Subject: Two-level benchtop rocking platform

Hello,

We sell to molecular biology and pathology labs. They need a benchtop rocking platform with two levels, for staining gels and washing blots in open dishes. Bench space is short, so both levels should rock together. We expect to sell 1,000 a year.

Each level must take six microplates (127.76 x 85.48 mm) or our largest staining box, 220 x 300 mm and 80 mm high, loaded by hand with the other level in place. The total load is up to 6 kg, roughly centred, and all of it may be on the upper level. Dishes are not clamped and must stay on. Some users will take the upper level off for tall bottles, without tools.

Speed is set while it runs, from 5 to 70 full cycles a minute. Tilt must be settable anywhere from 5 degrees or less to at least 18 degrees each way. A technician changes it a few times a year with ordinary hand tools, and it must not drift. Overnight runs are normal.

It stands on shelves in cold rooms at 4 °C and incubators up to 65 °C. With a staining box on top and everything moving, it must stay within 400 x 400 mm and 400 mm of height, cord aside. One person carries it, so 8 kg at most. Buffer and stain get spilt, and must not reach the electronics. Surfaces are wiped with water and 70% ethanol. The outlet is 115 V, 60 Hz, NEMA 5-15. People reach for the speed control while the platform moves, so keep the 25 mm finger gap of ISO 13854 there.

Our plant has sheet metal, machining, welding, plastics and assembly departments, and we buy from foundries, moulders, platers, rubber converters and electronics houses.

Regards,
Product management

# The design

**What a loaded upper level does to the drive**

1. **Load case.** The worst case is 6 kg on the upper level, with its centre about 150 mm above the pivot. At 18° gravity tips it with 59 N x 0.15 m x sin 18° = 2.7 N m. Reversing it 70 times a minute adds 6 kg x (0.15 m)² x 0.314 rad x (7.33 rad/s)² = 2.3 N m. That makes 5.0 N m at each end of the stroke, before the trays' own weight. For margin I size for 7 kg, 20° and 80 cycles a minute.

2. **A crank and rod.** A motor directly on the pivot would have to supply those 5.0 N m at standstill, twice a cycle. A crank is at dead centre there and needs almost no torque, and its radius limits the tilt whatever the controller does. A cam would need a return spring of more than 5.0 N m / 45 mm = 111 N, because the load tips both ways. A rod pushes and pulls, so it needs no spring. At the sizing case I estimate 280 N in the rod and 2.2 N m at the crank, still to be tested. The planetary gearmotor gives 3 N m and 85 rpm. Its shaft bearings are specified for 400 N at 37 mm; the rod acts 36.5 mm from the gearhead's face.

3. **The pivot lies under both levels.** An axis between the levels would nearly balance them, but its uprights would stand in the middle of the end openings. The 80 mm box would then have to go in over a tray lip, with 1.5 mm of height to spare. So the axis lies 146 mm above the bench, on the case. In return, the load drives the crank on each down-swing and the controller must brake as well as drive.

**Holding dishes without clamps**

4. **Two trays, one frame.** Each tray is 284 x 356 mm with a 276 mm flat floor; six microplates take 256 x 257 mm. Four 94 mm posts leave 250 mm between them at the open ends and 90.8 mm above the lower mat, so the 220 x 80 mm box slides in.

5. **Ribs and lips across the slope.** At 18° and 70 cycles a minute, a shallow dish in the middle of the upper mat needs a friction coefficient of about 0.55 to stay still, and one near the high edge needs more. Rubber may not give that under a wet dish. The trays therefore have lips at the low and high edges, 9.3 mm above the mat, and the mat's ribs run along the rocking axis.

6. **Removing the upper level.** The posts stand at y ±165, outside the case's half-width of 152.5 mm. Hands can reach the four wing nuts under the lower tray, and upper tray and posts lift off together. The nuts have nylon inserts, because plain ones could loosen overnight and let the loaded upper level fall.

**A tilt that can be set anywhere and stays**

7. **A slotted crank disc.** With a 45 mm arm, a crank radius of 3 to 15.4 mm gives 3.8° to 20.0° each way. A row of M6 holes at 9 mm pitch would give only two settings in that 12.4 mm. The crank bolt sits in a 28 mm slider, which a groove in the collar keeps from turning.

8. **A friction clamp.** Tightened with pliers to 2.5 N m, the M6 wing nut gives 2.5 / (0.2 x 0.006) = 2,080 N. Two faces at a friction of 0.15 hold 620 N against the rod's 280 N. A 6 mm locking rod, stored in the access cover, goes through the rear wall into the collar and takes the tightening torque. Two screws release the cover.

**A case under a tilting tray**

9. **Short roof, sloping nose.** The roof ends 115 mm either side of the axis. With the pillow blocks straight on the roof, the tray would clear its edge by only 5.5 mm at full tilt. Risers of 22 mm lift them, which gives 5.5 + 22 x cos 20° = 26 mm. The front panel falls away at 35°, and the knob on it stays 41 mm from the tray. One knob switches on and sets the speed.

10. **Folded aluminium.** The housing is 2 mm 5754, like the trays. At 1,000 a year a folded blank avoids a large mould, and metal carries the pivot loads and the earth connection. A 3 mm bracket joins floor, roof and rear wall round the motor.

11. **Spills.** The rod needs a 52 mm hole in the roof. An 8 mm rim round it holds back what runs over the roof, the lower tray covers it, and the controller board hangs under the roof, 40 mm to one side of the hole, above anything that runs in. The potentiometer, with the mains switch behind it, has a sealed shaft; the silicone that must seal it to the panel isn't in the model yet. Trays and case are powder coated, mats EPDM.

12. **Mass.** The floor plate and cover are 1.2 mm, and windows in cradle and bracket save about 0.17 kg each. This is not enough by itself, so trays and housing are aluminium; see the check.

**Making 1,000 a year**

- Housing: laser cut, bent, nose rolled, seams and the roof hole's rim welded, then powder coated with the earth points masked. The rim is rolled from a strip of the same sheet. Holes stay clear of the bends.
- Floor plate and cover: laser cut, bent, powder coated. A pressed-in nut in the floor plate gives the cover's lower screw a usable thread.
- Trays: laser cut, bent, powder coated. The lip must be long enough for the bending die.
- Cradle, motor bracket and disc: laser cut S235, zinc plated; the first two are bent. The cradle is plated after the shaft is welded in.
- Collar: turned and milled from free-cutting steel. Slider: sawn from flat bar and tapped.
- Posts, spacers, risers, pivot shaft and locking rod: turned from bar.
- Mats: cut from ribbed matting, a whole number of ribs long.
- Bought: gearmotor with encoder, pillow blocks, rod ends, potentiometer with switch and sealed shaft, knob, fuse holder, cord with NEMA 5-15 plug, feet and fasteners. The board is made to our circuit.

**Assembly, from the inside out**

1. Press nuts, standoffs and studs into the housing. Fit scale, label, potentiometer (with silicone, once specified), knob, board, fuse holder and earth screws.
2. Build bracket, motor, crank and rod on the bench. Lift them in through the open bottom and fix them to roof and rear wall.
3. Fit cord and wiring, then connect the earth lead and screw on the floor plate.
4. Stand the risers on the roof and screw the pillow blocks, with shaft and cradle, down through them. Bolt the rod to the cradle's lug.
5. Set the tilt, then fit the cover with its locking rod, and the feet.
6. Add lower tray, mat, posts, upper tray and mat. Test earth and speed.

**Check against the brief**

- Six microplates or the 220 x 300 x 80 mm box on each level: met.
- 6 kg on the upper level: to be tested. The estimated 2.2 N m for 7 kg is within the motor's 3 N m.
- Dishes stay on: to be tested at full tilt and speed, where they may slide to the lip.
- Upper level off without tools: not shown. The four wing nuts' M4 inserts resist with 0.9 N m at most, or 0.9 / 0.016 = 56 N at each wing, and the tightening torque comes on top. Users must try it; if it is too stiff, the nuts need wider wings.
- 5 to 70 cycles a minute: to be tested. The motor reaches 85 rpm, but the control firmware is still to be written.
- Tilt 5° or less to 18° or more: met, 3.8° to 20.0°.
- Tilt changed with hand tools: met, screwdriver and pliers.
- No drift: to be tested; friction alone holds the setting.
- Overnight running, and 4 to 65 °C: to be tested.
- 400 x 400 x 400 mm: met with a centred box on top, 363 x 356 mm swept and 376 mm high. Missed if the box slides from lip to lip at 20°, as it then sweeps 2 x (140 cos 20° + 205 sin 20°) = 403 mm. The crank slot must end nearer 18° (393 mm), or the box must be kept from sliding.
- 8 kg: met, at 7.2 kg. In 1.5 mm steel, trays and housing would weigh 4.85 kg and the whole 9.8 kg; 1.2 mm steel would save 1 kg and still miss. In 2 mm aluminium they weigh 4.85 kg x (2 x 2.7) / (1.5 x 7.85) = 2.2 kg. Stiffness, fatigue and tipping are to be tested.
- Spills kept from the electronics: to be tested. The knob's shaft is sealed and the roof hole has a rim, but nothing else is sealed, and the panel hole round the shaft still has to be.
- Wiping with water and ethanol: met by stainless steel, powder coat and EPDM; to be tested on the polycarbonate scale, the ABS knob and the zinc-plated wing nuts and pillow blocks, and where the posts' toothed washers cut the trays' coat.
- 25 mm at the speed control: met, 41 mm at the knob. Further up the panel the gap to the tray narrows to 26 mm at the roof edge, less the loaded tray's sag. That is to be worked out; over 1 mm calls for taller risers.
- 115 V, NEMA 5-15: met by the plug; the board, which must make the motor's 24 V, is to be tested.

Weak spots, all open:

- The wing nuts' studs hang lower than the tray, just outside the case, and still come within 25 mm of its front and rear corners; whether they can pinch there is to be checked. So is the rod's upper end, whose jam nut comes within about 5 mm of the roof hole's rim, deep under the tray, and which has no guard. Wherever fingers can reach, one must be added.
- The cover has no interlock, so the machine must be unplugged first. Nothing on the cover says so; whether a warning is enough or an interlock must be fitted is to be settled.
- A 7 kg load 70 mm off centre needs an estimated 3.5 N m, more than the motor's 3 N m. With the power off, such a load sinks slowly. Product management must say how far off centre a load may sit; if 70 mm is allowed, a stronger motor is needed.
- The posts' M4 studs rely on the wing nuts' inserts, which wear each time the nuts come off. If the nuts loosen overnight, the loaded upper level can fall, so how many removals the inserts stand is to be tested.

**Fingers, mains and a loose upper level**

Four checks hold up the release, all for people's safety: fingers at the studs and under the tray, the cover without an interlock, spills at the knob and the roof hole, and the grip of the wing nuts' inserts after many removals.

design.py (build123d, millimetres) builds the pieces and their assembly, and ends with product, the parts list, where each made piece names the folder of its shop programs. Its other words: bodies: what moves as one, the first standing still; joins: how the copies of a body hold; joints: a tree, each at 0 in the pose drawn; after: joints that move first; holds_by: the pair that keeps a setting, or hand, or load; loose: taken away before the rest moves; lifted: off the floor for this move; stops: copies that meet at the end of a range; loops: pins that close a linkage; springs: their two ends; cables: drawn only; order: each copy with the way it comes from, and how far; show: about six seconds of the product at work; comes_out: pulls right out; along: threaded on before the wire is fixed; beside: lies by the product; in_place: wound, tied or threaded where it sits; carries: the load of its use; yearly: how many are made in a year; spec: the ratings, loads, sizes and flows of such a product; turn: leaves its place by turning; harnesses: wires and cables with their ends, holds and runs, cut to length. Part 1 of 2:

FILE: design.py
"""Two-tier rocking platform. +x is the nose, the trays rock about y; the pieces of the case share the bench as datum."""

from math import acos, atan2, cos, degrees, radians, sin, sqrt, tan

from build123d import *


X, Y, Z = Vector(1, 0, 0), Vector(0, 1, 0), Vector(0, 0, 1)
UP = (Align.CENTER, Align.CENTER, Align.MIN)
DOWN = (Align.CENTER, Align.CENTER, Align.MAX)
M3_CLEAR, M4_CLEAR, M5_CLEAR, M6_CLEAR = 3.2, 4.5, 5.5, 6.2
M4_TAP, M6_TAP, M4_CLOSE, M4_LOOSE, EDGE = 3.3, 5, 4.2, 5, 0.5
CLINCH = {4: (5.4, 7.9), 5: (6.4, 8.7)}  # hole and body of a self-clinching nut
STUD_D = 4  # a self-clinching stud and its hole

# Case; folds have the sheet's thickness as their inside radius
SHEET, THIN, PLATE = 2, 1.2, 3  # housing; bottom plate and cover; the drive's plates
SEAM, RELIEF = 0.2, 2  # weld gaps and bend reliefs at the corners
FOOT_D, FOOT_H = 12, 6
FLOOR = FOOT_H + THIN
TOP, REAR, BROW, HALF_W = 102, -115, 115, 152.5
SLOPE, NOSE_R, CHIN = 35, 31, 138
FLANGE_W = 17
BOTTOM_END, BOTTOM_LIP = 127, 12
BOTTOM_SCREWS = [(x, y) for x in (-82, 6, 94) for y in (-142.5, 142.5)]
FEET = [(x, y) for x in (-99, 115) for y in (-146, 146)]
ROD_HOLE, ROD_HOLE_D, RIM_H = (-34, 65), 52, 8
CLIP_X, CLIP_Y = 148, -12
BOND = (-104, -118)  # the bottom plate's earth stud

# Rear wall and access cover
COVER_Y, COVER_W, COVER_TOP, COVER_END = 90, 93, 98, -10
COVER_SCREW_Z, COVER_SCREW_X = 89, -21
OPENING_W, OPENING_TOP, OPENING_END = 80, 81, -29
INLET_Y, FUSE_Z, EARTH_Z, CORD_Z = -131, 79, (44, 60), 23.5
FUSE_HOLE, FUSE_PROUD, BUSH_HOLE, CORD_D = 12.2, 9.5, 12.7, 6.5
FUSE_FLAT, BUSH_FLATS = 5.2, 11.4  # a D hole and a double-D hole keep them from turning
LOCK_Y, LOCK_HOLE = 40, 6.5
LOCK_D, LOCK_L, LOCK_TIP = 6, 80, 1.5  # the rod that locks the crank, kept inside the cover
LOOP_X, LOOP_Y, LOOP_SPAN, LOOP_HOLE = -83, 86, 27, 4
LOOP_W, LOOP_T = 2.5, 1  # the elastic strap's section as stretched
LOOP_BITE, KNOT_D, KNOT_AT = 0.2, 4.5, (0, 7.5, 2.8)  # how far it is drawn into the rod, and its knot
LABEL_Y, LABEL_Z, LABEL_W, LABEL_H, LABEL_R, LABEL_T = -25, 82, 67, 24, 1.5, 0.2

# Control panel and what lies behind it; the knob stays 25 mm from the tray at full tilt (ISO 13854)
KNOB_DROP, KNOB_D, KNOB_H, KNOB_LIFT, KNOB_SEAT, KNOB_SCREW_Z = 57.5, 19, 15, 1, 13, 9
SCALE_W, SCALE_H, SCALE_T, SCALE_DROP, SCALE_HOLE = 280, 63, 0.5, 38.5, 17
TICKS, TICK_R, TICK_L, TICK_W, TICK_DEPTH = 10, 10, 3, 0.2, 0.3
POT_HOLE, POT_TURN, POT_CLICK, POT_SHAFT, POT_FLAT, POT_PEG = 10.2, 300, 30, 6, 1.5, -10.5

# The board hangs under the top, above anything spilt into the case
BOARD_AT, BOARD_L, BOARD_W, BOARD_T, STANDOFF_D, STANDOFF_H = (68, -5), 160, 72, 1.6, 4.2, 10
BOARD_HOLES = [(x, y) for x in (-72, 72) for y in (-31, 31)]
TIE_MOUNTS, TIE_MOUNT_Z, ROOF_MOUNT = (-3, 70), 55, (10, -45)

# Trays, posts and mats
TRAY_L, TRAY_W, TRAY_T, LIP_H, LIP_CUT = 284, 356, 2, 14.5, 12
POST_D, POST_L, STUD_L, POST_THREAD, POST_TAP = 6, 94, 17, 4, 11
POSTS = [(x, y) for x in (-128, 128) for y in (-165, 165)]
TRAY_SCREWS = [(x, y) for x in (-59, 8) for y in (-76, 20)]
MAT_W, MAT_T, MAT_BASE, RIBS, RIB_PITCH, RIB_LAND = 354, 3.2, 1.6, 86, 3.2, 0.4
MAT_L, NOTCH_L, NOTCH_W, NOTCH_R, MAT_HOLE = RIBS * RIB_PITCH, 7 * RIB_PITCH, 23, 1.5, 16

# Pivot
BLOCK_Y, BLOCK_H, BLOCK_L, BLOCK_W, BLOCK_R, BLOCK_BOLTS, BLOCK_T = 124, 22, 82, 16, 20, 64, 1.5
RISER_H = 22  # keeps the lower tray 25 mm clear of the top's edge at full tilt (ISO 13854)
PIVOT_Z, TRAY_RISE = TOP + RISER_H + BLOCK_H, 24
SHAFT_D, SHAFT_L, BEARING_BORE, JOURNAL_D, JOURNAL_L = 12, 268, 10, 9.97, 26
CRADLE_HALF, CRADLE_NEAR, CHEEK_DROP, LUG_R = 68, -92, 11, 9
CRADLE_WINDOWS = [((-25, -26), 44, 76), ((36, -7), 30, 126)]

# Crank and connecting rod
CRANK_X, CRANK_Z, ARM, ROD_CENTRES = -44, 46, 45, 100
THROW, THROW_MIN, THROW_MAX = 7.8, 3, 15.4  # 10, 4 and 20 degrees each way
COLLAR_D, COLLAR_L, HUB_D, HUB_L, LOCK_BORE, LOCK_MOUTH, SET_THREAD = 35, 21, 26, 3, 6.2, 10, 6
SLIDER_L, SLIDER_W, SLIDER_T, SLIDER_NOSE = 28, 12, 5, 9
GROOVE_W, GROOVE_DEPTH = SLIDER_W + 0.4, SLIDER_T + 0.3
DISC_D, DISC_Y, DISC_SCREW_Y, DISC_TAP = 50, 52, 12, 9
SPACER_D, SPACER_L, BALL_W, BALL_D, EYE_D, EYE_W, EYE_REACH = 16, 4, 9, 12.7, 20, 6.75, 30
LINK_D, LINK_L, CRANK_BOLT_L = 6, 60, 35
ROD_Y = DISC_Y + PLATE + SPACER_L + BALL_W / 2
CHEEK_Y = ROD_Y + BALL_W / 2 + SPACER_L

# Gearmotor and bracket; at full load, tilt and speed the crank takes 2.2 N m and the rod 280 N
MOTOR_D, MOTOR_L, MOTOR_PCD, MOTOR_BOSS = 52, 135, 40, 28
MOTOR_SHAFT_D, MOTOR_SHAFT_L, MOTOR_FLAT, SHOULDER_D, SHOULDER_L = 12, 19, 5, 15, 4
MOTOR_Y = DISC_Y - COLLAR_L - SHOULDER_L  # the collar is pushed home against the shaft's shoulder
BRACKET_SCREWS = [(CRANK_X + x, y) for x in (-50, 50) for y in (-96, 4)]
BRACKET_W, BRACKET_END, EAR_END, EAR_H, EAR_SLOT = 118, -105, -6, 24, 7
HEAD_SCREWS = [(-36, 4), (-12, 4)]
EAR_STUDS = [(4, LABEL_Z - 5.5), (4, LABEL_Z + 5.5)]  # flush in the rear wall, under the label
GUIDE_X, GUIDE_H, GUIDE_HOLE = -88, 16, 7.5

TILT = 4
PLUG_AT, PLUG_HEADING = (-188, 180, 0), 152
HANK = Plane((-184, 78, 0), X.rotate(Axis.Z, -28), Z)  # the spare cord, tied up behind the case
STRANDS = [(-6.6, 4.3), (0, 4.3), (6.6, 4.3), (-3.3, 10), (3.3, 10)]  # across and up, in the tie


def at(point, z_dir, x_dir=None):
    return (Plane(point, x_dir, z_dir) if x_dir else Plane(point, z_dir=z_dir)).location


def slanted(angle):
    """The direction that rises by this angle from +x."""
    return Vector(cos(radians(angle)), 0, sin(radians(angle)))


WALL, ROOF, SIDE = REAR + SHEET, TOP - SHEET, SHEET - HALF_W  # the inside of the housing
DIAL = Plane(Vector(BROW, 0, TOP) + slanted(-SLOPE) * KNOB_DROP, Y, slanted(90 - SLOPE))
BOARD = Plane((*BOARD_AT, TOP - STANDOFF_H), -Y, -Z)
ROCKER = Plane((0, 0, PIVOT_Z), slanted(TILT), slanted(90 + TILT))
CRANK_AXIS = Vector(CRANK_X, 0, CRANK_Z)
TOP_PIN = ROCKER.from_local_coords((-ARM, 0, 0))
REACH = TOP_PIN - CRANK_AXIS
CRANK_ANGLE = degrees(atan2(REACH.Z, REACH.X) + acos((THROW**2 + REACH.length**2 - ROD_CENTRES**2) / (2 * THROW * REACH.length)))
CRANK = Plane(CRANK_AXIS, slanted(CRANK_ANGLE), Y)
CRANK_PIN = CRANK.from_local_coords((THROW, 0, 0))
ROD_WAY = (TOP_PIN - CRANK_PIN).normalized()
MOTOR_SCREWS = [(x * MOTOR_PCD / 2 * cos(radians(45)), y * MOTOR_PCD / 2 * sin(radians(45))) for x in (-1, 1) for y in (-1, 1)]


def skin(points, radii, inset=0):
    """Straights and bends through the corner points, moved to their right by inset."""
    corners = [Vector(p) for p in points]
    ways = [(b - a).normalized() for a, b in zip(corners, corners[1:])]
    here = corners[0] + ways[0].cross(Z) * inset
    with BuildLine() as line:
        for corner, before, after, radius in zip(corners[1:], ways, ways[1:], radii):
            run = radius * tan(radians(before.get_angle(after) / 2))
            start, end = corner - before * run + before.cross(Z) * inset, corner + after * run + after.cross(Z) * inset
            Line(here, start)
            TangentArc(start, end, tangent=before)
            here = end
        Line(here, corners[-1] + ways[-1].cross(Z) * inset)
    return line.wire()


def bent(points, thickness, radii=None):
    """The section of bent sheet, from its outer line run through clockwise."""
    outer, inner = (skin(points, radii or [2 * thickness] * len(points), inset) for inset in (0, thickness))
    with BuildSketch() as section:
        with BuildLine():
            add([outer, inner])
            Line(outer @ 0, inner @ 0)
            Line(outer @ 1, inner @ 1)
        make_face()
    return section.sketch


def flatted(d, flat, both=False):
    """A round with a flat on its +x side, or on both sides."""
    with BuildSketch() as shape:
        Circle(d / 2)
        with Locations((flat, 0)):
            Rectangle(2 * flat if both else d, d, align=(Align.MAX, Align.CENTER), mode=Mode.INTERSECT)
    return shape.sketch


def make_housing():
    """One blank: the sides and rear wall fold down, the panel runs into a rolled nose, and the seams are welded."""
    bend, start = 2 * SHEET, REAR + SHEET + RELIEF
    apex = BROW + (TOP - FLOOR) / tan(radians(SLOPE))
    wrap, radii = [(REAR, FLOOR), (REAR, TOP), (BROW, TOP), (apex, FLOOR), (CHIN, FLOOR)], [bend, bend, NOSE_R]
    with BuildPart() as side:
        with BuildSketch(Plane.XZ.offset(-HALF_W)):
            with BuildLine():
                add(skin(wrap, radii))
                Line((CHIN, FLOOR), (REAR, FLOOR))
            make_face()
            with Locations((0, TOP)):
                Rectangle(4 * BROW, 2 * bend, mode=Mode.SUBTRACT)
            with Locations((BOTTOM_END, FLOOR)):
                Rectangle(4 * BROW, bend, align=(Align.MAX, Align.MIN), mode=Mode.SUBTRACT)
                Rectangle(RELIEF, bend + SHEET, align=Align.MIN, mode=Mode.SUBTRACT)
        extrude(amount=SHEET)
        with BuildSketch(Plane.YZ.offset(start)):
            add(bent([(0, TOP), (HALF_W, TOP), (HALF_W, TOP - 2 * bend)], SHEET))
        extrude(amount=BROW - SHEET - start)
        with BuildSketch(Plane.YZ.offset(start)):
            add(bent([(HALF_W, FLOOR + 2 * bend), (HALF_W, FLOOR), (HALF_W - FLANGE_W, FLOOR)], SHEET))
        extrude(amount=BOTTOM_END - start)
    with BuildPart() as housing:
        with BuildSketch(Plane.XZ):
            add(bent(wrap, SHEET, radii))
        extrude(amount=HALF_W - SHEET - SEAM, both=True)
        for y in (-HALF_W, HALF_W):
            with Locations((0, y, TOP)):
                Box(2 * BROW, 2 * bend, 2 * (bend + SHEET), mode=Mode.SUBTRACT)
            with Locations(at((BROW, y, TOP), DIAL.z_dir, Y)):
                Box(2 * bend, 2 * bend, 2 * bend, mode=Mode.SUBTRACT)
        add(side.part)
        add(side.part.mirror(Plane.XZ))
        with BuildSketch(Plane.YZ.offset(REAR)):
            with Locations((COVER_Y, 0)):
                RectangleRounded(OPENING_W, 2 * OPENING_TOP, 2)
            for y, z, d in [(COVER_Y, COVER_SCREW_Z, CLINCH[4][0]), (LOCK_Y, CRANK_Z, LOCK_HOLE),
                            *[(INLET_Y, z, M4_CLEAR) for z in EARTH_Z], *[(y, z, STUD_D) for y, z in EAR_STUDS]]:
                with Locations((y, z)):
                    Circle(d / 2)
            with Locations((INLET_Y, FUSE_Z)):
                add(flatted(FUSE_HOLE, FUSE_FLAT), rotation=90)
            with Locations((INLET_Y, CORD_Z)):
                add(flatted(BUSH_HOLE, BUSH_FLATS / 2, both=True))
        extrude(amount=SHEET, mode=Mode.SUBTRACT)
        with BuildSketch(Plane.XY.offset(TOP)):
            with Locations(ROD_HOLE):
                Circle(ROD_HOLE_D / 2)
            with GridLocations(BLOCK_BOLTS, 2 * BLOCK_Y, 2, 2):
                Circle(CLINCH[5][0] / 2)
            with Locations(*HEAD_SCREWS):
                Circle(M4_LOOSE / 2)
            with Locations(BOARD_AT), Locations(*[(y, x) for x, y in BOARD_HOLES]):
                Circle(STANDOFF_D / 2)
        extrude(amount=-SHEET, mode=Mode.SUBTRACT)
        with BuildSketch(DIAL):
            Circle(POT_HOLE / 2)
            with Locations((POT_PEG, 0)):
                Circle(M3_CLEAR / 2)
        extrude(amount=-SHEET, mode=Mode.SUBTRACT)
        with BuildSketch(Plane.XY.offset(FLOOR)):
            with Locations(*BOTTOM_SCREWS):
                Circle(CLINCH[4][0] / 2)
            with Locations((CLIP_X, CLIP_Y)):
                Circle(M4_CLEAR / 2)
        extrude(amount=SHEET, mode=Mode.SUBTRACT)
    return housing.part


def make_bottom_plate():
    start, fold = WALL + SEAM, BOTTOM_END + 2 * RELIEF
    lip = Vector(fold, 0, FOOT_H) + slanted(60) * BOTTOM_LIP
    with BuildPart() as plate:
        with BuildSketch(Plane.XZ):
            add(bent([(lip.X, lip.Z), (fold, FOOT_H), (start, FOOT_H)], THIN))
        extrude(amount=HALF_W - RELIEF - SEAM, both=True)
        with BuildSketch(Plane.XY.offset(FOOT_H)):
            with Locations((start, 0)):
                Rectangle(BOTTOM_END - start, 2 * HALF_W, align=(Align.MIN, Align.CENTER))
        extrude(amount=THIN)
        with BuildSketch(Plane.XY.offset(FOOT_H)):
            with Locations((REAR, COVER_Y)):
                RectangleRounded(2 * (OPENING_END - REAR), OPENING_W, 2)
            with Locations(*BOTTOM_SCREWS, *BRACKET_SCREWS):
                Circle(M4_CLEAR / 2)
            with Locations((COVER_SCREW_X, COVER_Y)):
                Circle(CLINCH[4][0] / 2)
            with Locations(BOND):
                Circle(STUD_D / 2)
        extrude(amount=THIN, mode=Mode.SUBTRACT)
    return plate.part


def make_cover():
    under = FOOT_H - THIN
    with BuildPart() as cover:
        with BuildSketch(Plane.XZ.offset(-COVER_Y)):
            add(bent([(COVER_END, under), (REAR - THIN, under), (REAR - THIN, COVER_TOP)], THIN))
        extrude(amount=COVER_W / 2, both=True)
        fillet(cover.edges().filter_by(Axis.X).group_by(Axis.Z)[-1] + cover.edges().filter_by(Axis.Z).group_by(Axis.X)[-1], 3)
        with BuildSketch(Plane.YZ.offset(REAR)):
            with Locations((COVER_Y, COVER_TOP)):
                SlotCenterToCenter(2 * (COVER_TOP - COVER_SCREW_Z), M4_CLEAR, rotation=90)
        extrude(amount=-THIN, mode=Mode.SUBTRACT)
        with BuildSketch(Plane.XY.offset(under)):
            with Locations((COVER_SCREW_X, COVER_Y)):
                Circle(M4_CLEAR / 2)
            with Locations((LOOP_X, LOOP_Y - LOOP_SPAN / 2), (LOOP_X, LOOP_Y + LOOP_SPAN / 2)):
                Circle(LOOP_HOLE / 2)
        extrude(amount=THIN, mode=Mode.SUBTRACT)
    return cover.part


def make_tray(screws=()):
    with BuildPart() as tray:
        with BuildSketch(Plane.XZ):
            add(bent([(TRAY_L / 2, LIP_H), (TRAY_L / 2, 0), (-TRAY_L / 2, 0), (-TRAY_L / 2, LIP_H)], TRAY_T))
        extrude(amount=TRAY_W / 2, both=True)
        with BuildSketch(Plane.YZ):
            Polygon((TRAY_W / 2, 2 * TRAY_T), (TRAY_W / 2, LIP_H), (TRAY_W / 2 - LIP_CUT, LIP_H), align=None)
            mirror(about=Plane.YZ)
        extrude(amount=TRAY_L / 2, both=True, mode=Mode.SUBTRACT)
        with Locations(*POSTS):
            Hole(M4_CLOSE / 2)
        for screw in screws:
            with Locations(screw):
                Hole(M4_CLEAR / 2)
    return tray.part


def make_upper_tray():
    return make_tray()


def make_lower_tray():
    return make_tray(TRAY_SCREWS)


def matting():
    """The section of ribbed matting, as it comes off the roll."""
    with BuildSketch() as section:
        Rectangle(MAT_L, MAT_BASE, align=(Align.CENTER, Align.MIN))
        with Locations((0, MAT_BASE)), GridLocations(RIB_PITCH, 0, RIBS, 1):
            Polygon(((RIB_LAND - RIB_PITCH) / 2, 0), ((RIB_PITCH - RIB_LAND) / 2, 0), (RIB_LAND / 2, MAT_T - MAT_BASE), (-RIB_LAND / 2, MAT_T - MAT_BASE), align=None)
    return section.sketch


def make_mat(holes=()):
    with BuildPart() as mat:
        with BuildSketch(Plane.XZ):
            add(matting())
        extrude(amount=MAT_W / 2, both=True)
        with BuildSketch():
            with GridLocations(MAT_L, MAT_W, 2, 2):
                RectangleRounded(2 * NOTCH_L, 2 * NOTCH_W, NOTCH_R)
            for hole in holes:
                with Locations(hole):
                    Circle(MAT_HOLE / 2)
        extrude(amount=MAT_T, mode=Mode.SUBTRACT)
    return mat.part


def make_upper_mat():
    return make_mat()


def make_lower_mat():
    return make_mat(TRAY_SCREWS)


def make_pin(d, length, edge=EDGE):
    with BuildPart() as pin:
        Cylinder(d / 2, length, align=UP)
        chamfer(pin.edges().filter_by(GeomType.CIRCLE), edge)
    return pin.part


def make_post():
    with BuildPart() as post:
        Cylinder(POST_D / 2, POST_L, align=UP)
        Cylinder(POST_THREAD / 2, STUD_L, align=DOWN)
        chamfer(post.edges().sort_by(Axis.Z)[0], EDGE)
        with Locations((0, 0, POST_L)):
            Hole(POST_THREAD / 2, POST_TAP)
            Hole(M4_TAP / 2, POST_TAP + 3)
    return post.part


def make_pivot_shaft():
    with BuildPart() as shaft:
        Cylinder(JOURNAL_D / 2, SHAFT_L, align=UP)
        chamfer(shaft.edges().filter_by(GeomType.CIRCLE), EDGE)
        with Locations((0, 0, JOURNAL_L)):
            Cylinder(SHAFT_D / 2, SHAFT_L - 2 * JOURNAL_L, align=UP)
    return shaft.part


def make_locking_rod():
    """Pointed at both ends, so that either finds the collar."""
    return make_pin(LOCK_D, LOCK_L, LOCK_TIP)


def make_cradle():
    """A channel about the pivot's axis. Only the far cheek has a lug, for the connecting rod."""
    far = CHEEK_Y + PLATE
    with BuildPart() as cradle:
        with BuildSketch(Plane.YZ):
            add(bent([(CRADLE_NEAR, -CHEEK_DROP), (CRADLE_NEAR, TRAY_RISE), (far, TRAY_RISE), (far, -CHEEK_DROP)], PLATE))
        extrude(amount=CRADLE_HALF, both=True)
        with BuildSketch(Plane.XZ):
            Polygon((CHEEK_DROP, -CHEEK_DROP), (CRADLE_HALF, -CHEEK_DROP), (CRADLE_HALF, CHEEK_DROP), align=None)
            mirror(about=Plane.YZ)
            Circle(SHAFT_D / 2 + 0.1)
        extrude(amount=HALF_W, both=True, mode=Mode.SUBTRACT)
        with BuildSketch(Plane.XZ.offset(-far)) as lug:
            Polygon((-ARM - LUG_R, CHEEK_DROP), (-ARM - LUG_R, -LUG_R), (-CHEEK_DROP, -CHEEK_DROP), align=None)
            fillet(lug.vertices().sort_by(Axis.Y)[1], LUG_R)
        extrude(amount=PLATE)
        with Locations(at((-ARM, far, 0), Y)):
            Hole(M6_CLEAR / 2, PLATE)
        with BuildSketch(Plane.XY.offset(TRAY_RISE)):
            for centre, length, width in CRADLE_WINDOWS:
                with Locations(centre):
                    RectangleRounded(length, width, 8)
            with Locations(*TRAY_SCREWS):
                Circle(CLINCH[4][0] / 2)
        extrude(amount=-PLATE, mode=Mode.SUBTRACT)
    return cradle.part


def make_bent_bracket():
    """A bulkhead from the bottom plate to the top. Its slotted ear takes the rod's force into the rear wall; a tab guides the locking rod."""
    face = MOTOR_Y + PLATE
    with BuildPart() as bracket:
        with BuildSketch(Plane.YZ.offset(CRANK_X)):
            add(bent([(EAR_END, ROOF), (face, ROOF), (face, FLOOR), (BRACKET_END, FLOOR)], PLATE))
        extrude(amount=BRACKET_W / 2, both=True)
        with BuildSketch(Plane.XY.offset(LABEL_Z)):
            add(bent([(WALL, EAR_END), (WALL, face), (CRANK_X, face)], PLATE))
        extrude(amount=EAR_H / 2, both=True)
        with Locations((GUIDE_X + 2.5 * PLATE, face, CRANK_Z)):
            Box(BRACKET_W, 2 * PLATE, GUIDE_H + 2 * PLATE, align=(Align.MAX, Align.CENTER, Align.CENTER), mode=Mode.SUBTRACT)
        with BuildSketch(Plane.XY.offset(CRANK_Z)):
            add(bent([(CRANK_X, MOTOR_Y), (GUIDE_X, MOTOR_Y), (GUIDE_X, LOCK_Y + GUIDE_H / 2)], PLATE))
        extrude(amount=GUIDE_H / 2, both=True)
        with BuildSketch(Plane.XZ.offset(-MOTOR_Y).shift_origin((CRANK_X, MOTOR_Y, CRANK_Z))):
            Circle(MOTOR_BOSS / 2 + 0.1)
            with Locations(*MOTOR_SCREWS):
                Circle(M5_CLEAR / 2)
        extrude(amount=-PLATE, mode=Mode.SUBTRACT)
        with BuildSketch(Plane.XY.offset(FLOOR)):
            with Locations((CRANK_X, (BRACKET_END + MOTOR_Y) / 2)):
                RectangleRounded(80, 92, 8)
            with Locations(*BRACKET_SCREWS):
                Circle(CLINCH[4][0] / 2)
        extrude(amount=PLATE, mode=Mode.SUBTRACT)
        with Locations(*[(x, y, ROOF) for x, y in HEAD_SCREWS]):
            Hole(CLINCH[4][0] / 2, PLATE)
        with BuildSketch(Plane.YZ.offset(WALL)):
            with Locations(*EAR_STUDS):
                SlotOverall(EAR_SLOT, M4_LOOSE, rotation=90)
        extrude(amount=PLATE, mode=Mode.SUBTRACT)
    return bracket.part


def make_motor_bracket():
    with BuildPart() as bracket:
        add(make_bent_bracket())
        with Locations(at((GUIDE_X, LOCK_Y, CRANK_Z), -X)):
            CounterSinkHole(GUIDE_HOLE / 2, LOCK_MOUTH / 2, PLATE, 90)
    return bracket.part


def make_collar():
    """z = 0 is the face for the disc, over the slider's groove. The hub clears the motor's screws."""
    with BuildPart() as collar:
        Cylinder(COLLAR_D / 2, COLLAR_L - HUB_L, align=DOWN)
        Cylinder(HUB_D / 2, COLLAR_L, align=DOWN)
        rims = collar.edges().filter_by(GeomType.CIRCLE).sort_by(Axis.Z)
        chamfer([rims[0], rims[-1]], EDGE)
        Hole(MOTOR_SHAFT_D / 2)
        Box(COLLAR_D, GROOVE_W, GROOVE_DEPTH, align=DOWN, mode=Mode.SUBTRACT)
        with Locations((0, -DISC_SCREW_Y), (0, DISC_SCREW_Y)):
            Hole(2, DISC_TAP)
            Hole(M4_TAP / 2, DISC_TAP + 3)
        with Locations(at((COLLAR_D / 2, 0, LOCK_Y - DISC_Y), X)):
            CounterSinkHole(LOCK_BORE / 2, LOCK_MOUTH / 2, COLLAR_D / 2, 90)
        with Locations(at((-COLLAR_D / 2, 0, LOCK_Y - DISC_Y), -X)):
            Hole(SET_THREAD / 2, COLLAR_D / 2)
    return collar.part


def make_slider():
    """Carries the crank bolt in the collar's greased groove, and is long enough not to cock. z = 0 bears on the disc."""
    with BuildPart() as slider:
        with Locations((SLIDER_NOSE, 0)):
            Box(SLIDER_L, SLIDER_W, SLIDER_T, align=(Align.MAX, Align.CENTER, Align.MAX))
        Hole(LINK_D / 2)
    return slider.part


def make_disc():
    with BuildPart() as disc:
        with BuildSketch():
            Circle(DISC_D / 2)
            with Locations(((THROW_MIN + THROW_MAX) / 2, 0)):
                SlotCenterToCenter(THROW_MAX - THROW_MIN - 0.3, LINK_D + 0.3, mode=Mode.SUBTRACT)
            with Locations((0, -DISC_SCREW_Y), (0, DISC_SCREW_Y)):
                Circle(M4_CLOSE / 2, mode=Mode.SUBTRACT)
        extrude(amount=PLATE)
    return disc.part


def make_ring(outside, bore, length):
    with BuildPart() as ring:
        Cylinder(outside / 2, length, align=UP)
        Hole(bore / 2)
    return ring.part


def make_spacer():
    return make_ring(SPACER_D, M6_CLEAR, SPACER_L)


def make_riser():
    """Stands between the top and a pillow block's foot, round the screw."""
    return make_ring(SPACER_D, M5_CLEAR, RISER_H)


def make_rim():
    """Rolled from strip and welded round the rod's hole, against spills on the top."""
    return make_ring(ROD_HOLE_D + 2 * SHEET, ROD_HOLE_D, RIM_H)


def tick_angles():
    """Off, then speeds 1 to 9, clockwise."""
    return [90 + POT_TURN / 2 - k * POT_TURN / (TICKS - 1) for k in range(TICKS)]


def make_scale():
    with BuildPart() as scale_plate:
        with BuildSketch():
            with Locations((0, KNOB_DROP - SCALE_DROP)):
                RectangleRounded(SCALE_W, SCALE_H, 4)
            Circle(SCALE_HOLE / 2, mode=Mode.SUBTRACT)
        extrude(amount=SCALE_T)
        with BuildSketch(Plane.XY.offset(SCALE_T)):
            with Locations(*[Rot(0, 0, a) * Pos(TICK_R + TICK_L / 2, 0) for a in tick_angles()]):
                Rectangle(TICK_L, TICK_W)
        extrude(amount=-TICK_DEPTH, mode=Mode.SUBTRACT)
    return scale_plate.part


def make_label():
    with BuildPart() as label:
        with BuildSketch():
            RectangleRounded(LABEL_W, LABEL_H, LABEL_R)
        extrude(amount=LABEL_T)
    return label.part


def make_board():
    with BuildPart() as board:
        with BuildSketch():
            Rectangle(BOARD_L, BOARD_W)
            with Locations(*BOARD_HOLES):
                Circle(M3_CLEAR / 2, mode=Mode.SUBTRACT)
        extrude(amount=BOARD_T)
    return board.part


# Bought units

MOTOR_SOCKET = (28, 0, 7 - MOTOR_L)


def make_gearmotor():
    """Gearhead, motor and encoder, with a JST XH 6 socket at the side; the front face is at z = 0."""
    with BuildPart() as motor:
        Cylinder(MOTOR_D / 2, 55, align=DOWN)
        Cylinder(22.5, MOTOR_L - 14, align=DOWN)
        Cylinder(21, MOTOR_L, align=DOWN)
        Cylinder(MOTOR_BOSS / 2, PLATE, align=UP)
        with Locations((0, 0, PLATE)):
            Hole(SHOULDER_D / 2 + 0.02, 32)
        with Locations(*MOTOR_SCREWS):
            Hole(2.5, 10)
        with Locations(at(MOTOR_SOCKET, X, Y)):
            Box(19, 7.4, 10, align=DOWN)
            Box(17.5, 5.9, 5.5, align=DOWN, mode=Mode.SUBTRACT)
    return motor.part


def make_motor_shaft():
    with BuildPart() as shaft:
        Cylinder(MOTOR_SHAFT_D / 2, MOTOR_SHAFT_L, align=UP)
        chamfer(shaft.edges().sort_by(Axis.Z)[-1], EDGE)
        with Locations((0, 0, SHOULDER_L)):
            Cylinder(SHOULDER_D / 2, 32, align=DOWN)
        with Locations((-MOTOR_FLAT, 0, MOTOR_SHAFT_L)):
            Box(2, MOTOR_SHAFT_D, 12, align=(Align.MAX, Align.CENTER, Align.MAX), mode=Mode.SUBTRACT)
    return shaft.part


def make_pillow_block():
    """Strap and saddle of pressed steel round the outer ring; the origin is on the axis."""
    with BuildPart() as block:
        for r, foot, width in ((BLOCK_R, 2 * BLOCK_T, BLOCK_W - 1), (BLOCK_R - BLOCK_T, BLOCK_T, BLOCK_W)):
            with BuildSketch(Plane.XZ):
                z = foot - BLOCK_H
                fold = 7 - foot
                add(bent([(-BLOCK_L / 2, z), (-r, z), (-r, r), (r, r), (r, z), (BLOCK_L / 2, z)], BLOCK_T, [fold, r - 0.1, r - 0.1, fold]))
            extrude(amount=width / 2, both=True)
        with BuildSketch(Plane.XZ):
            Circle(BLOCK_R - BLOCK_T - 0.2)
            Circle(9.02, mode=Mode.SUBTRACT)
        extrude(amount=BLOCK_W / 2 - 2, both=True)
        with GridLocations(BLOCK_BOLTS, 0, 2, 1):
            Hole(M5_CLEAR / 2)
    return block.part


def make_inner_ring():
    """Extended toward +z for its set screw, which comes from +x."""
    with BuildPart() as ring:
        with Locations((0, 0, -6)):
            Cylinder(9, 22, align=UP)
        Hole(BEARING_BORE / 2)
        with Locations(at((0, 0, 12), X)):
            Cylinder(2, 9, align=UP, mode=Mode.SUBTRACT)
    return ring.part


def make_rod_end():
    """M6 female rod end, ISO 12240-4 series K; the shank points to +z."""
    with BuildPart() as end:
        Cylinder(EYE_D / 2, EYE_W, rotation=(90, 0, 0))
        with Locations((0, 0, 8.5)):
            Cone(3.3, 5, 4, align=UP)
        with Locations((0, 0, 12.5)):
            Cylinder(5, EYE_REACH - 12.5, align=UP)
        with BuildSketch(Plane.XY.offset(EYE_REACH)):
            RegularPolygon(5.5, 6, major_radius=False)
        extrude(amount=-5)
        Sphere(BALL_D / 2 + 0.02, rotation=(90, 0, 0), mode=Mode.SUBTRACT)
        with Locations((0, 0, EYE_REACH)):
            Hole(LINK_D / 2, 14)
    return end.part


def make_ball():
    with BuildPart() as ball:
        Sphere(BALL_D / 2)
        Box(BALL_D, BALL_D, BALL_W, mode=Mode.INTERSECT)
        Hole(3)
    return ball.part


POT_LUGS, SWITCH_TABS, FUSE_BODY, TAB_L = (15, 0, -16), (0, 0, -24), 28, 7  # push-on tabs to IEC 61210
FUSE_D, FUSE_L, FUSE_WELL = 6.3, 32, 34  # a 3AG fuse, and the depth of the holder's bore
SPRING_D, SPRING_WIRE, SPRING_FREE, SPRING_L, SPRING_FORCE = 6, 0.6, 9, 6, 4  # the holder's contact spring
BAYONET_R, BAYONET_W, BAYONET_T, BAYONET_DEPTH, BAYONET_PLAY, BAYONET_TURN = 6, 2.5, 1.5, 4, 0.2, 90  # the cap's two lugs
SPRING_SEAT, CAP_GAP = FUSE_PROUD - FUSE_WELL, 1


def make_potentiometer():
    """z = 0 bears on the panel; a peg keeps it from turning. Three lugs at the side, the switch's two tabs at the back."""
    with BuildPart() as pot:
        Cylinder(11.5, 12, align=DOWN)
        Cylinder(10, -SWITCH_TABS[2], align=DOWN)
        Cylinder(5, 6, align=UP)
        with Locations((POT_PEG, 0, -1)):
            Cylinder(1.4, 2.2, align=UP)
        with Locations((0, 0, 6)):
            Hole(POT_SHAFT / 2 + 0.02, 12)
        with Locations((13, 0, -10)):
            Box(7, 15, 3)
        with Locations(POT_LUGS), GridLocations(0, 5, 1, 3):
            Box(0.6, 2.5, 5, align=UP)
        with Locations(SWITCH_TABS), GridLocations(10, 0, 2, 1):
            Box(2.8, 0.8, TAB_L, align=DOWN)
    return pot.part


def make_pot_shaft():
    tip = SHEET + KNOB_LIFT + KNOB_SEAT
    with BuildPart() as shaft:
        with Locations((0, 0, tip)):
            Cylinder(POT_SHAFT / 2, tip + 6, align=DOWN)
        with Locations((-POT_FLAT, 0, tip)):
            Box(2, POT_SHAFT, 8, align=(Align.MAX, Align.CENTER, Align.MAX), mode=Mode.SUBTRACT)
    return shaft.part


def make_knob():
    """Its skirt covers the panel nut. The pointer lies along +x, opposite the set screw."""
    with BuildPart() as knob:
        Cone(KNOB_D / 2, KNOB_D / 2 - 0.5, KNOB_H, align=UP)
        fillet(knob.edges().sort_by(Axis.Z)[-1], 1)
        with Locations((0, 0, 5)), PolarLocations(KNOB_D / 2 + 0.3, 12, start_angle=15):
            Cylinder(1.4, KNOB_H, align=UP, mode=Mode.SUBTRACT)
        with Locations((2, 0, KNOB_H)):
            Box(KNOB_D, 1, 0.5, align=(Align.MIN, Align.CENTER, Align.MAX), mode=Mode.SUBTRACT)
        Cylinder(8.5, 4, align=UP, mode=Mode.SUBTRACT)
        Cylinder(POT_SHAFT / 2 + 0.03, KNOB_SEAT, align=UP, mode=Mode.SUBTRACT)
        with Locations(at((0, 0, KNOB_SCREW_Z), -X)):
            Cylinder(1.5, KNOB_D, align=UP, mode=Mode.SUBTRACT)
    return knob.part


def make_fuse_holder():
    """For a 6.3 x 32 fuse; z = 0 bears on the wall. The thread has a flat."""
    with BuildPart() as holder:
        Cylinder(8.75, FUSE_PROUD, align=UP)
        fillet(holder.edges().sort_by(Axis.Z)[-1], 0.8)
        extrude(flatted(12, FUSE_FLAT - 0.1), amount=-12)
        Cylinder(5, FUSE_BODY, align=DOWN)
        with Locations((0, 0, FUSE_PROUD)):
            CounterBoreHole(3.3, 5, 9, FUSE_WELL)
        reach, width = BAYONET_R + BAYONET_PLAY, BAYONET_W + 2 * BAYONET_PLAY
        with BuildSketch(Plane.XY.offset(FUSE_PROUD)):
            add(flatted(2 * reach, width / 2, both=True), rotation=BAYONET_TURN)
        extrude(amount=-BAYONET_DEPTH, mode=Mode.SUBTRACT)
        with BuildSketch(Plane.XY.offset(FUSE_PROUD - BAYONET_DEPTH)):
            with PolarLocations(0, 2), Locations((-reach / 2, reach / 2)):
                Rectangle(reach + width, reach + width)
            Circle(reach, mode=Mode.INTERSECT)
        extrude(amount=-BAYONET_T - CAP_GAP, mode=Mode.SUBTRACT)
        with Locations((0, -4, -FUSE_BODY), (0, 4, -FUSE_BODY)):
            Box(4.8, 0.8, TAB_L, align=DOWN)
    return holder.part


def make_fuse_cap():
    """z = 0 is the holder's mouth; the stem clips the end of the fuse, and its lugs take the spring's force."""
    with BuildPart() as cap:
        with Locations((0, 0, CAP_GAP)):
            Cylinder(8.5, 2, align=UP)
            Cone(8.2, 7.3, 9.5, align=UP)
            Cylinder(4.95, 9, align=DOWN)
        with Locations((0, 0, 3.5)), PolarLocations(8.2, 30):
            Cylinder(0.45, 7, align=UP, mode=Mode.SUBTRACT)
        with Locations((0, 0, 10.5)):
            Hole(3, 0.5)
        with BuildSketch(Plane.XY.offset(-BAYONET_DEPTH)):
            add(flatted(2 * BAYONET_R, BAYONET_W / 2, both=True))
        extrude(amount=-BAYONET_T)
        with Locations((0, 0, SPRING_L + FUSE_L - FUSE_WELL)):
            Cylinder(FUSE_D / 2, FUSE_L, align=DOWN, mode=Mode.SUBTRACT)
    return cap.part


def make_fuse_spring():
    """The holder's end contact: a coil with closed ends, fast to the terminal at the floor of the bore."""
    return make_ring(SPRING_D, SPRING_D - 2 * SPRING_WIRE, SPRING_L)


def make_cord_bush():
    """Snap-in strain relief; z = 0 bears on the wall."""
    with BuildPart() as bush:
        with BuildSketch(Plane.XZ):
            Polygon((0, -9), (5.8, -9), (6.8, -SHEET - 1), (6.8, -SHEET), (BUSH_HOLE / 2, -SHEET), (BUSH_HOLE / 2, 0), (7.8, 0), (7.8, 2), (7, 3),
                    (5.5, 3), (5.2, 5), (0, 5), align=None)
        revolve(axis=Axis.Z)
        with GridLocations(BUSH_FLATS + 4, 0, 2, 1):
            Box(4, 2 * BUSH_HOLE, 9, align=DOWN, mode=Mode.SUBTRACT)
        Hole(CORD_D / 2)
    return bush.part


BLADE_Z, EARTH_PIN_Z, PLUG_CORD_Z, PLUG_L = 7, 18.9, 9, 43


def make_plug():
    """NEMA 5-15P, lying on its back; the cord enters at x = 0."""
    with BuildPart() as plug:
        with BuildSketch():
            Polygon((8, -9), (11, -9), (15, -8), (23, -13), (PLUG_L, -12), (PLUG_L, 12), (23, 13), (15, 8), (11, 9), (8, 9), align=None)
        extrude(amount=16)
        fillet(plug.edges().filter_by(Axis.Z), 2)
        with BuildSketch(Plane.YZ.offset(PLUG_L)):
            with Locations((0, EARTH_PIN_Z - 4)):
                SlotCenterToCenter(8, 12, rotation=90)
        extrude(amount=-20)
        with Locations((PLUG_L - 20, 0, EARTH_PIN_Z - 1)):
            Sphere(5.9)
        with Locations(at((0, 0, PLUG_CORD_Z), X)):
            Cone(5, 6.5, 9, align=UP)
        with Locations((15, 0, 16)), GridLocations(2.2, 0, 3, 1):
            Box(1, 11, 1.2, mode=Mode.SUBTRACT)
    return plug.part


def make_blade():
    with BuildPart() as blade:
        with BuildSketch(Plane.XZ):
            Rectangle(17, 6.35, align=(Align.MIN, Align.CENTER))
            with Locations((12, 0)):
                Circle(1.6, mode=Mode.SUBTRACT)
        extrude(amount=0.75, both=True)
    return blade.part


def make_tie_mount():
    with BuildPart() as mount:
        Box(19, 19, 1.2, align=UP)
        Box(6, 9, 4.5, align=UP)
        with Locations((0, 0, 1.2)):
            Box(3.6, 9, 2, align=UP, mode=Mode.SUBTRACT)
    return mount.part


def make_tie_base():
    """A saddle for a cable tie, beside its screw hole."""
    with BuildPart() as base:
        with Locations((0, -5)):
            Box(8, 22, 2, align=UP)
        with Locations((0, -11)):
            Box(8, 6, 5.5, align=UP)
        with Locations((0, -11, 2)):
            Box(8, 3.6, 2, align=UP, mode=Mode.SUBTRACT)
        Hole(M4_CLEAR / 2)
    return base.part


TAB_FOLD, TAB_RISE, TAB_REACH = 6.5, 30, 10


def make_earth_tab():
    """A 6.3 mm push-on tab with an eye, bent up toward +x."""
    tip = Vector(TAB_FOLD, 0, 0) + slanted(TAB_RISE) * TAB_REACH
    with BuildPart() as tab:
        with BuildSketch(Plane.XZ):
            add(bent([(tip.X, tip.Z), (TAB_FOLD, 0), (0, 0)], RING))
        extrude(amount=6.3 / 2, both=True)
        Cylinder(4, RING, align=UP)
        Hole(M4_CLOSE / 2)
    return tab.part


def make_rod_loop():
    """An elastic strap through the cover's two holes and over the locking rod; z = 0 is the cover's inside.
    Knotted at a free length of 40 mm and stretched to 56, it pulls with 2.9 N and presses the rod on the cover with 2.6 N."""
    with BuildPart() as loop:
        with BuildSketch(Plane.YZ) as inside:
            Rectangle(LOOP_SPAN - sqrt(LOOP_HOLE**2 - LOOP_W**2), THIN, align=(Align.CENTER, Align.MAX))
            with Locations((0, LOCK_D / 2)):
                Circle(LOCK_D / 2 - LOOP_BITE)
            make_hull()
            room = inside.sketch_local
            offset(amount=LOOP_T)
            add(room, mode=Mode.SUBTRACT)
        extrude(amount=LOOP_W / 2, both=True)
        with Locations(KNOT_AT):
            Sphere(KNOT_D / 2)
    return loop.part


def make_cord_tie():
    """A twist tie round the five strands of the hank, which run along y."""
    with BuildPart() as tie:
        for reach, mode in ((CORD_D / 2 + 1, Mode.ADD), (CORD_D / 2, Mode.SUBTRACT)):
            with BuildSketch(Plane.XZ):
                Polygon(*[STRANDS[k] for k in (0, 2, 4, 3)], align=None)
                offset(amount=reach)
            extrude(amount=2, both=True, mode=mode)
    return tie.part


# Standard parts

def make_screw(d, length, head_d, head_h):
    """Pan head with a cross recess."""
    with BuildPart() as screw:
        Cylinder(head_d / 2, head_h, align=UP)
        fillet(screw.edges().sort_by(Axis.Z)[-1], 0.55 * head_h)
        with Locations((0, 0, head_h)), PolarLocations(0, 2, angular_range=180):
            Box(d, d / 5, head_h / 2, align=DOWN, mode=Mode.SUBTRACT)
        Cylinder(d / 2, length, align=DOWN)
    return screw.part


def make_nut(d, flats, height):
    with BuildPart() as nut:
        with BuildSketch():
            RegularPolygon(flats / 2, 6, major_radius=False)
            Circle(d / 2, mode=Mode.SUBTRACT)
        extrude(amount=height)
    return nut.part


def make_lock_nut():
    """M4, with a nylon insert."""
    with BuildPart() as nut:
        add(make_nut(4, 7, 3.2))
        Cylinder(3.3, 5, align=UP)
        Hole(2)
    return nut.part


def make_bolt(length):
    with BuildPart() as bolt:
        with BuildSketch():
            RegularPolygon(5, 6, major_radius=False)
        extrude(amount=4)
        Cylinder(3, length, align=DOWN)
    return bolt.part


def make_threaded_rod(length):
    with BuildPart() as rod:
        Cylinder(LINK_D / 2, length, align=DOWN)
        chamfer(rod.edges().sort_by(Axis.Z)[0], 0.6)
    return rod.part


def make_standoff():
    """Blind, so that the top stays closed; z = 0 is flush with the sheet's far face."""
    with BuildPart() as standoff:
        Cylinder(STANDOFF_D / 2, STANDOFF_H, align=UP)
        with Locations((0, 0, STANDOFF_H)):
            Hole(1.5, 6)
    return standoff.part


def make_set_screw(d, length):
    with BuildPart() as screw:
        Cylinder(d / 2, length, align=DOWN)
        chamfer(screw.edges().sort_by(Axis.Z)[0], 0.12 * d)
        with BuildSketch():
            RegularPolygon(d / 4, 6, major_radius=False)
        extrude(amount=-0.39 * d, mode=Mode.SUBTRACT)
    return screw.part


def make_wing_nut(d):
    with BuildPart() as nut:
        Cone(d, 0.8 * d, 1.3 * d, align=UP)
        with BuildSketch(Plane.XZ):
            Polygon((0.7 * d, 0.3 * d), (1.9 * d, 1.2 * d), (2.5 * d, 2.3 * d), (1.7 * d, 2.6 * d), (0.7 * d, 1.3 * d), align=None)
            mirror(about=Plane.YZ)
        extrude(amount=0.2 * d, both=True)
        Hole(d / 2)
    return nut.part


def make_locking_wing_nut():
    """M4, with a nylon insert."""
    with BuildPart() as nut:
        add(make_wing_nut(4))
        Cylinder(3, 7.5, align=UP)
        Hole(2)
    return nut.part


def make_clinch_nut(d):
    shank, body = CLINCH[d]
    with BuildPart() as nut:
        Cylinder(body / 2, 2, align=UP)
        Cylinder(shank / 2, 0.9, align=DOWN)
        Hole(d / 2)
    return nut.part


def make_foot():
    with BuildPart() as foot:
        Cone(0.42 * FOOT_D, FOOT_D / 2, FOOT_H, align=DOWN)
    return foot.part


SERRATED, RING = 0.5, 0.8  # an M4 serrated washer, pressed flat (the earth's bite on spots masked from the powder), and a terminal's eye
RING_SEAT = WALL + SERRATED + 3.2
BLOCK_SCREWS = [(x * BLOCK_BOLTS / 2, y * BLOCK_Y) for y in (-1, 1) for x in (-1, 1)]
LOWER = ROCKER.offset(TRAY_RISE)
UPPER = LOWER.offset(TRAY_T + POST_L)
KNOB = DIAL.location * Rot(0, 0, tick_angles()[0])
FUSE = at((REAR, INLET_Y, FUSE_Z), -X, Z)
MOTOR = Plane(CRANK_AXIS + Y * MOTOR_Y, X, Y)
PLUG = Plane(PLUG_AT, X.rotate(Axis.Z, PLUG_HEADING), Z)

if __name__ == "__main__":
    m4x8, m4x12, m4_nut, m4_clinch = make_screw(4, 8, 8, 3.1), make_screw(4, 12, 8, 3.1), make_nut(4, 7, 3.2), make_clinch_nut(4)
    m4x6, lock_nut, serrated, stud = make_screw(4, 6, 8, 3.1), make_lock_nut(), make_ring(8, 4.3, SERRATED), make_pin(STUD_D, 12, 0.1)
    m5x30, m5_clinch, m3x6, standoff = make_screw(5, 30, 9.5, 3.7), make_clinch_nut(5), make_screw(3, 6, 5.6, 2.4), make_standoff()
    block, inner_ring, ring_screw, rod_end, ball = make_pillow_block(), make_inner_ring(), make_set_screw(4, 4), make_rod_end(), make_ball()
    post, post_nut, spacer, riser, jam_nut, foot, mount, blade = make_post(), make_locking_wing_nut(), make_spacer(), make_riser(), make_nut(6, 10, 3), make_foot(), make_tie_mount(), make_blade()
    rings = [ROCKER.location * at((0, s * BLOCK_Y, 0), -s * Y, Z) for s in (-1, 1)]
    eyes = [at(CRANK_PIN + Y * ROD_Y, ROD_WAY, Y.cross(ROD_WAY)), at(TOP_PIN + Y * ROD_Y, -ROD_WAY, Y.cross(ROD_WAY))]
    crank_pin, top_pin = CRANK.location * Pos(THROW, 0), at(TOP_PIN, Y, ROCKER.x_dir)
    assembly = Compound(children=[
        Pos() * make_housing(),  # Housing-1
        Pos(*ROD_HOLE, TOP) * make_rim(),  # Hole rim-1
        Pos() * make_bottom_plate(),  # Bottom plate-1
        Pos() * make_cover(),  # Access cover-1
        *[Pos(x, y, FLOOR + SHEET) * m4_clinch for x, y in BOTTOM_SCREWS],  # Clinch nut
        at((WALL, COVER_Y, COVER_SCREW_Z), X) * m4_clinch,  # Clinch nut-7
        Pos(COVER_SCREW_X, COVER_Y, FLOOR) * m4_clinch,  # Clinch nut-8
        *[at((x, y, FOOT_H), -Z) * m4x6 for x, y in BOTTOM_SCREWS],  # Bottom screw
        at((REAR - THIN, COVER_Y, COVER_SCREW_Z), -X) * m4x6,  # Cover screw-1
        at((COVER_SCREW_X, COVER_Y, FOOT_H - THIN), -Z) * m4x6,  # Cover screw-2
        at((WALL + 1, LOOP_Y, FOOT_H + LOCK_D / 2), X) * make_locking_rod(),  # Locking rod-1
        Pos(LOOP_X, LOOP_Y, FOOT_H) * make_rod_loop(),  # Rod loop-1
        *[Pos(x, y, FOOT_H) * foot for x, y in FEET],  # Foot
        at((REAR, LABEL_Y, LABEL_Z), -X, -Y) * make_label(),  # Rating label-1
        FUSE * make_fuse_holder(),  # Fuse holder-1
        FUSE * Pos(0, 0, FUSE_PROUD) * make_fuse_cap(),  # Fuse cap-1
        FUSE * Pos(0, 0, SPRING_SEAT) * make_fuse_spring(),  # Fuse spring-1
        FUSE * Pos(0, 0, SPRING_SEAT + SPRING_L) * make_pin(FUSE_D, FUSE_L, 0.3),  # Fuse-1
        at((WALL, INLET_Y, FUSE_Z), X, Y) * make_nut(12, 18, 6),  # Fuse holder nut-1

        at((REAR, INLET_Y, CORD_Z), -X, Y) * make_cord_bush(),  # Cord bush-1
        *[at((REAR, INLET_Y, z), -X) * m4x12 for z in EARTH_Z],  # Earth screw
        Pos(*BOND, FOOT_H) * make_pin(STUD_D, 10, 0.1),  # Earth stud-1
        *[at((WALL, INLET_Y, z), X) * serrated for z in EARTH_Z],  # Earth washer
        Pos(*BOND, FLOOR) * serrated,  # Earth washer-3
        *[at((WALL + SERRATED, INLET_Y, z), X, Y) * m4_nut for z in EARTH_Z],  # Earth nut
        *[at((RING_SEAT + RING, INLET_Y, z), X, Y) * lock_nut for z in EARTH_Z],  # Earth lock nut
        Pos(*BOND, FLOOR + SERRATED) * make_earth_tab(),  # Earth tab-1
        Pos(*BOND, FLOOR + SERRATED + RING) * lock_nut,  # Earth lock nut-3
        PLUG.location * make_plug(),  # Plug-1
        HANK.location * make_cord_tie(),  # Cord tie-1
        *[PLUG.location * Pos(PLUG_L, y, BLADE_Z) * blade for y in (-6.35, 6.35)],  # Plug blade
        PLUG.location * at((PLUG_L, 0, EARTH_PIN_Z), X) * make_pin(4.75, 21, 0.8),  # Plug earth pin-1
        DIAL.location * make_scale(),  # Speed scale-1
        DIAL.location * Pos(0, 0, -SHEET) * make_potentiometer(),  # Potentiometer-1
        KNOB * Pos(0, 0, -SHEET) * make_pot_shaft(),  # Potentiometer shaft-1
        DIAL.location * make_ring(15, 10.2, SERRATED),  # Panel lock washer-1
        DIAL.location * Pos(0, 0, SERRATED) * make_nut(10, 14, 2.5),  # Panel nut-1
        KNOB * Pos(0, 0, KNOB_LIFT) * make_knob(),  # Knob-1
        KNOB * at((-POT_FLAT - 6, 0, KNOB_LIFT + KNOB_SCREW_Z), -X) * make_set_screw(3, 6),  # Knob set screw-1
        *[BOARD.location * Pos(x, y, -STANDOFF_H) * standoff for x, y in BOARD_HOLES],  # Standoff
        BOARD.location * make_board(),  # Speed board-1
        *[BOARD.location * Pos(x, y, BOARD_T) * m3x6 for x, y in BOARD_HOLES],  # Board screw
        *[at((x, SIDE, TIE_MOUNT_Z), Y, X) * mount for x in TIE_MOUNTS],  # Tie mount
        at((*ROOF_MOUNT, ROOF), -Z, Y) * mount,  # Tie mount-3
        Pos(CLIP_X, CLIP_Y, FLOOR + SHEET) * make_tie_base(),  # Tie base-1
        at((CLIP_X, CLIP_Y, FLOOR), -Z) * make_screw(4, 10, 8, 3.1),  # Nose screw-1
        Pos(CLIP_X, CLIP_Y, FLOOR + SHEET + 2) * lock_nut,  # Nose nut-1
        Pos() * make_motor_bracket(),  # Motor bracket-1
        *[Pos(x, y, FLOOR + PLATE) * m4_clinch for x, y in BRACKET_SCREWS],  # Bracket clinch nut
        *[at((x, y, ROOF - PLATE), -Z) * m4_clinch for x, y in HEAD_SCREWS],  # Head clinch nut
        *[at((x, y, FOOT_H), -Z) * m4x8 for x, y in BRACKET_SCREWS],  # Bracket screw
        *[Pos(x, y, TOP) * m4x8 for x, y in HEAD_SCREWS],  # Head screw
        *[at((REAR, y, z), X) * stud for y, z in EAR_STUDS],  # Ear stud
        *[at((WALL + PLATE, y, z), X) * make_ring(9, 4.3, 0.8) for y, z in EAR_STUDS],  # Ear washer
        *[at((WALL + PLATE + 0.8, y, z), X, Y) * lock_nut for y, z in EAR_STUDS],  # Ear nut
        MOTOR.location * make_gearmotor(),  # Gearmotor-1
        *[at(CRANK_AXIS + (x, MOTOR_Y + PLATE, z), Y) * make_screw(5, 10, 9.5, 2.75) for x, z in MOTOR_SCREWS],  # Motor screw
        CRANK.location * Pos(0, 0, MOTOR_Y) * make_motor_shaft(),  # Motor shaft-1
        CRANK.location * Pos(0, 0, DISC_Y) * make_collar(),  # Shaft collar-1
        CRANK.location * at((-MOTOR_FLAT - 12, 0, LOCK_Y), -X) * make_set_screw(SET_THREAD, 12),  # Collar set screw-1
        CRANK.location * Pos(0, 0, DISC_Y) * make_disc(),  # Drive disc-1
        *[CRANK.location * Pos(0, y, DISC_Y + PLATE) * make_screw(4, 10, 7.6, 2.2) for y in (-DISC_SCREW_Y, DISC_SCREW_Y)],  # Disc screw
        crank_pin * Pos(0, 0, DISC_Y) * make_slider(),  # Crank slider-1
        crank_pin * at((0, 0, DISC_Y - SLIDER_T), -Z, X) * make_threaded_rod(CRANK_BOLT_L),  # Crank bolt-1
        crank_pin * Pos(0, 0, DISC_Y + PLATE) * spacer,  # Spacer-1
        top_pin * Pos(0, 0, ROD_Y + BALL_W / 2) * spacer,  # Spacer-2
        *[pin * Pos(0, 0, ROD_Y) * ball for pin in (crank_pin, top_pin)],  # Rod end ball
        crank_pin * Pos(0, 0, ROD_Y + BALL_W / 2) * make_ring(12, 6.4, 1.6),  # Washer-1
        crank_pin * Pos(0, 0, ROD_Y + BALL_W / 2 + 1.6) * make_ring(11, 6.4, 0.7),  # Crank lock washer-1
        crank_pin * Pos(0, 0, ROD_Y + BALL_W / 2 + 2.3) * make_wing_nut(6),  # Crank wing nut-1
        *[eye * rod_end for eye in eyes],  # Rod end
        *[eye * Pos(0, 0, EYE_REACH) * jam_nut for eye in eyes],  # Jam nut
        eyes[0] * Pos(0, 0, (ROD_CENTRES + LINK_L) / 2) * make_threaded_rod(LINK_L),  # Connecting rod-1
        top_pin * at((0, 0, ROD_Y - BALL_W / 2), -Z, X) * make_bolt(25),  # Lug bolt-1
        top_pin * Pos(0, 0, CHEEK_Y + PLATE) * make_nut(6, 10, 7),  # Lug nut-1
        *[at((x, y, ROOF), -Z) * m5_clinch for x, y in BLOCK_SCREWS],  # Top clinch nut
        *[Pos(x, y, TOP) * riser for x, y in BLOCK_SCREWS],  # Block riser
        *[Pos(0, y, PIVOT_Z) * block for y in (-BLOCK_Y, BLOCK_Y)],  # Pillow block
        *[Pos(x, y, TOP + RISER_H + 2 * BLOCK_T) * m5x30 for x, y in BLOCK_SCREWS],  # Block screw
        *[ring * inner_ring for ring in rings],  # Bearing ring
        *[ring * at((JOURNAL_D / 2 + 4, 0, 12), X) * ring_screw for ring in rings],  # Ring set screw
        ROCKER.location * at((0, -SHAFT_L / 2, 0), Y) * make_pivot_shaft(),  # Pivot shaft-1
        ROCKER.location * make_cradle(),  # Cradle-1
        *[LOWER.location * at((x, y, -PLATE), -Z) * m4_clinch for x, y in TRAY_SCREWS],  # Cradle clinch nut
        LOWER.location * make_lower_tray(),  # Lower tray-1
        *[LOWER.location * Pos(x, y, TRAY_T) * m4x8 for x, y in TRAY_SCREWS],  # Tray screw
        LOWER.location * Pos(0, 0, TRAY_T) * make_lower_mat(),  # Lower mat-1
        *[LOWER.location * Pos(x, y, TRAY_T) * post for x, y in POSTS],  # Post
        *[LOWER.location * Pos(x, y, -SERRATED) * serrated for x, y in POSTS],  # Wing nut washer
        *[LOWER.location * at((x, y, -SERRATED), -Z, X) * post_nut for x, y in POSTS],  # Post wing nut
        UPPER.location * make_upper_tray(),  # Upper tray-1
        *[UPPER.location * Pos(x, y, TRAY_T) * serrated for x, y in POSTS],  # Post screw washer
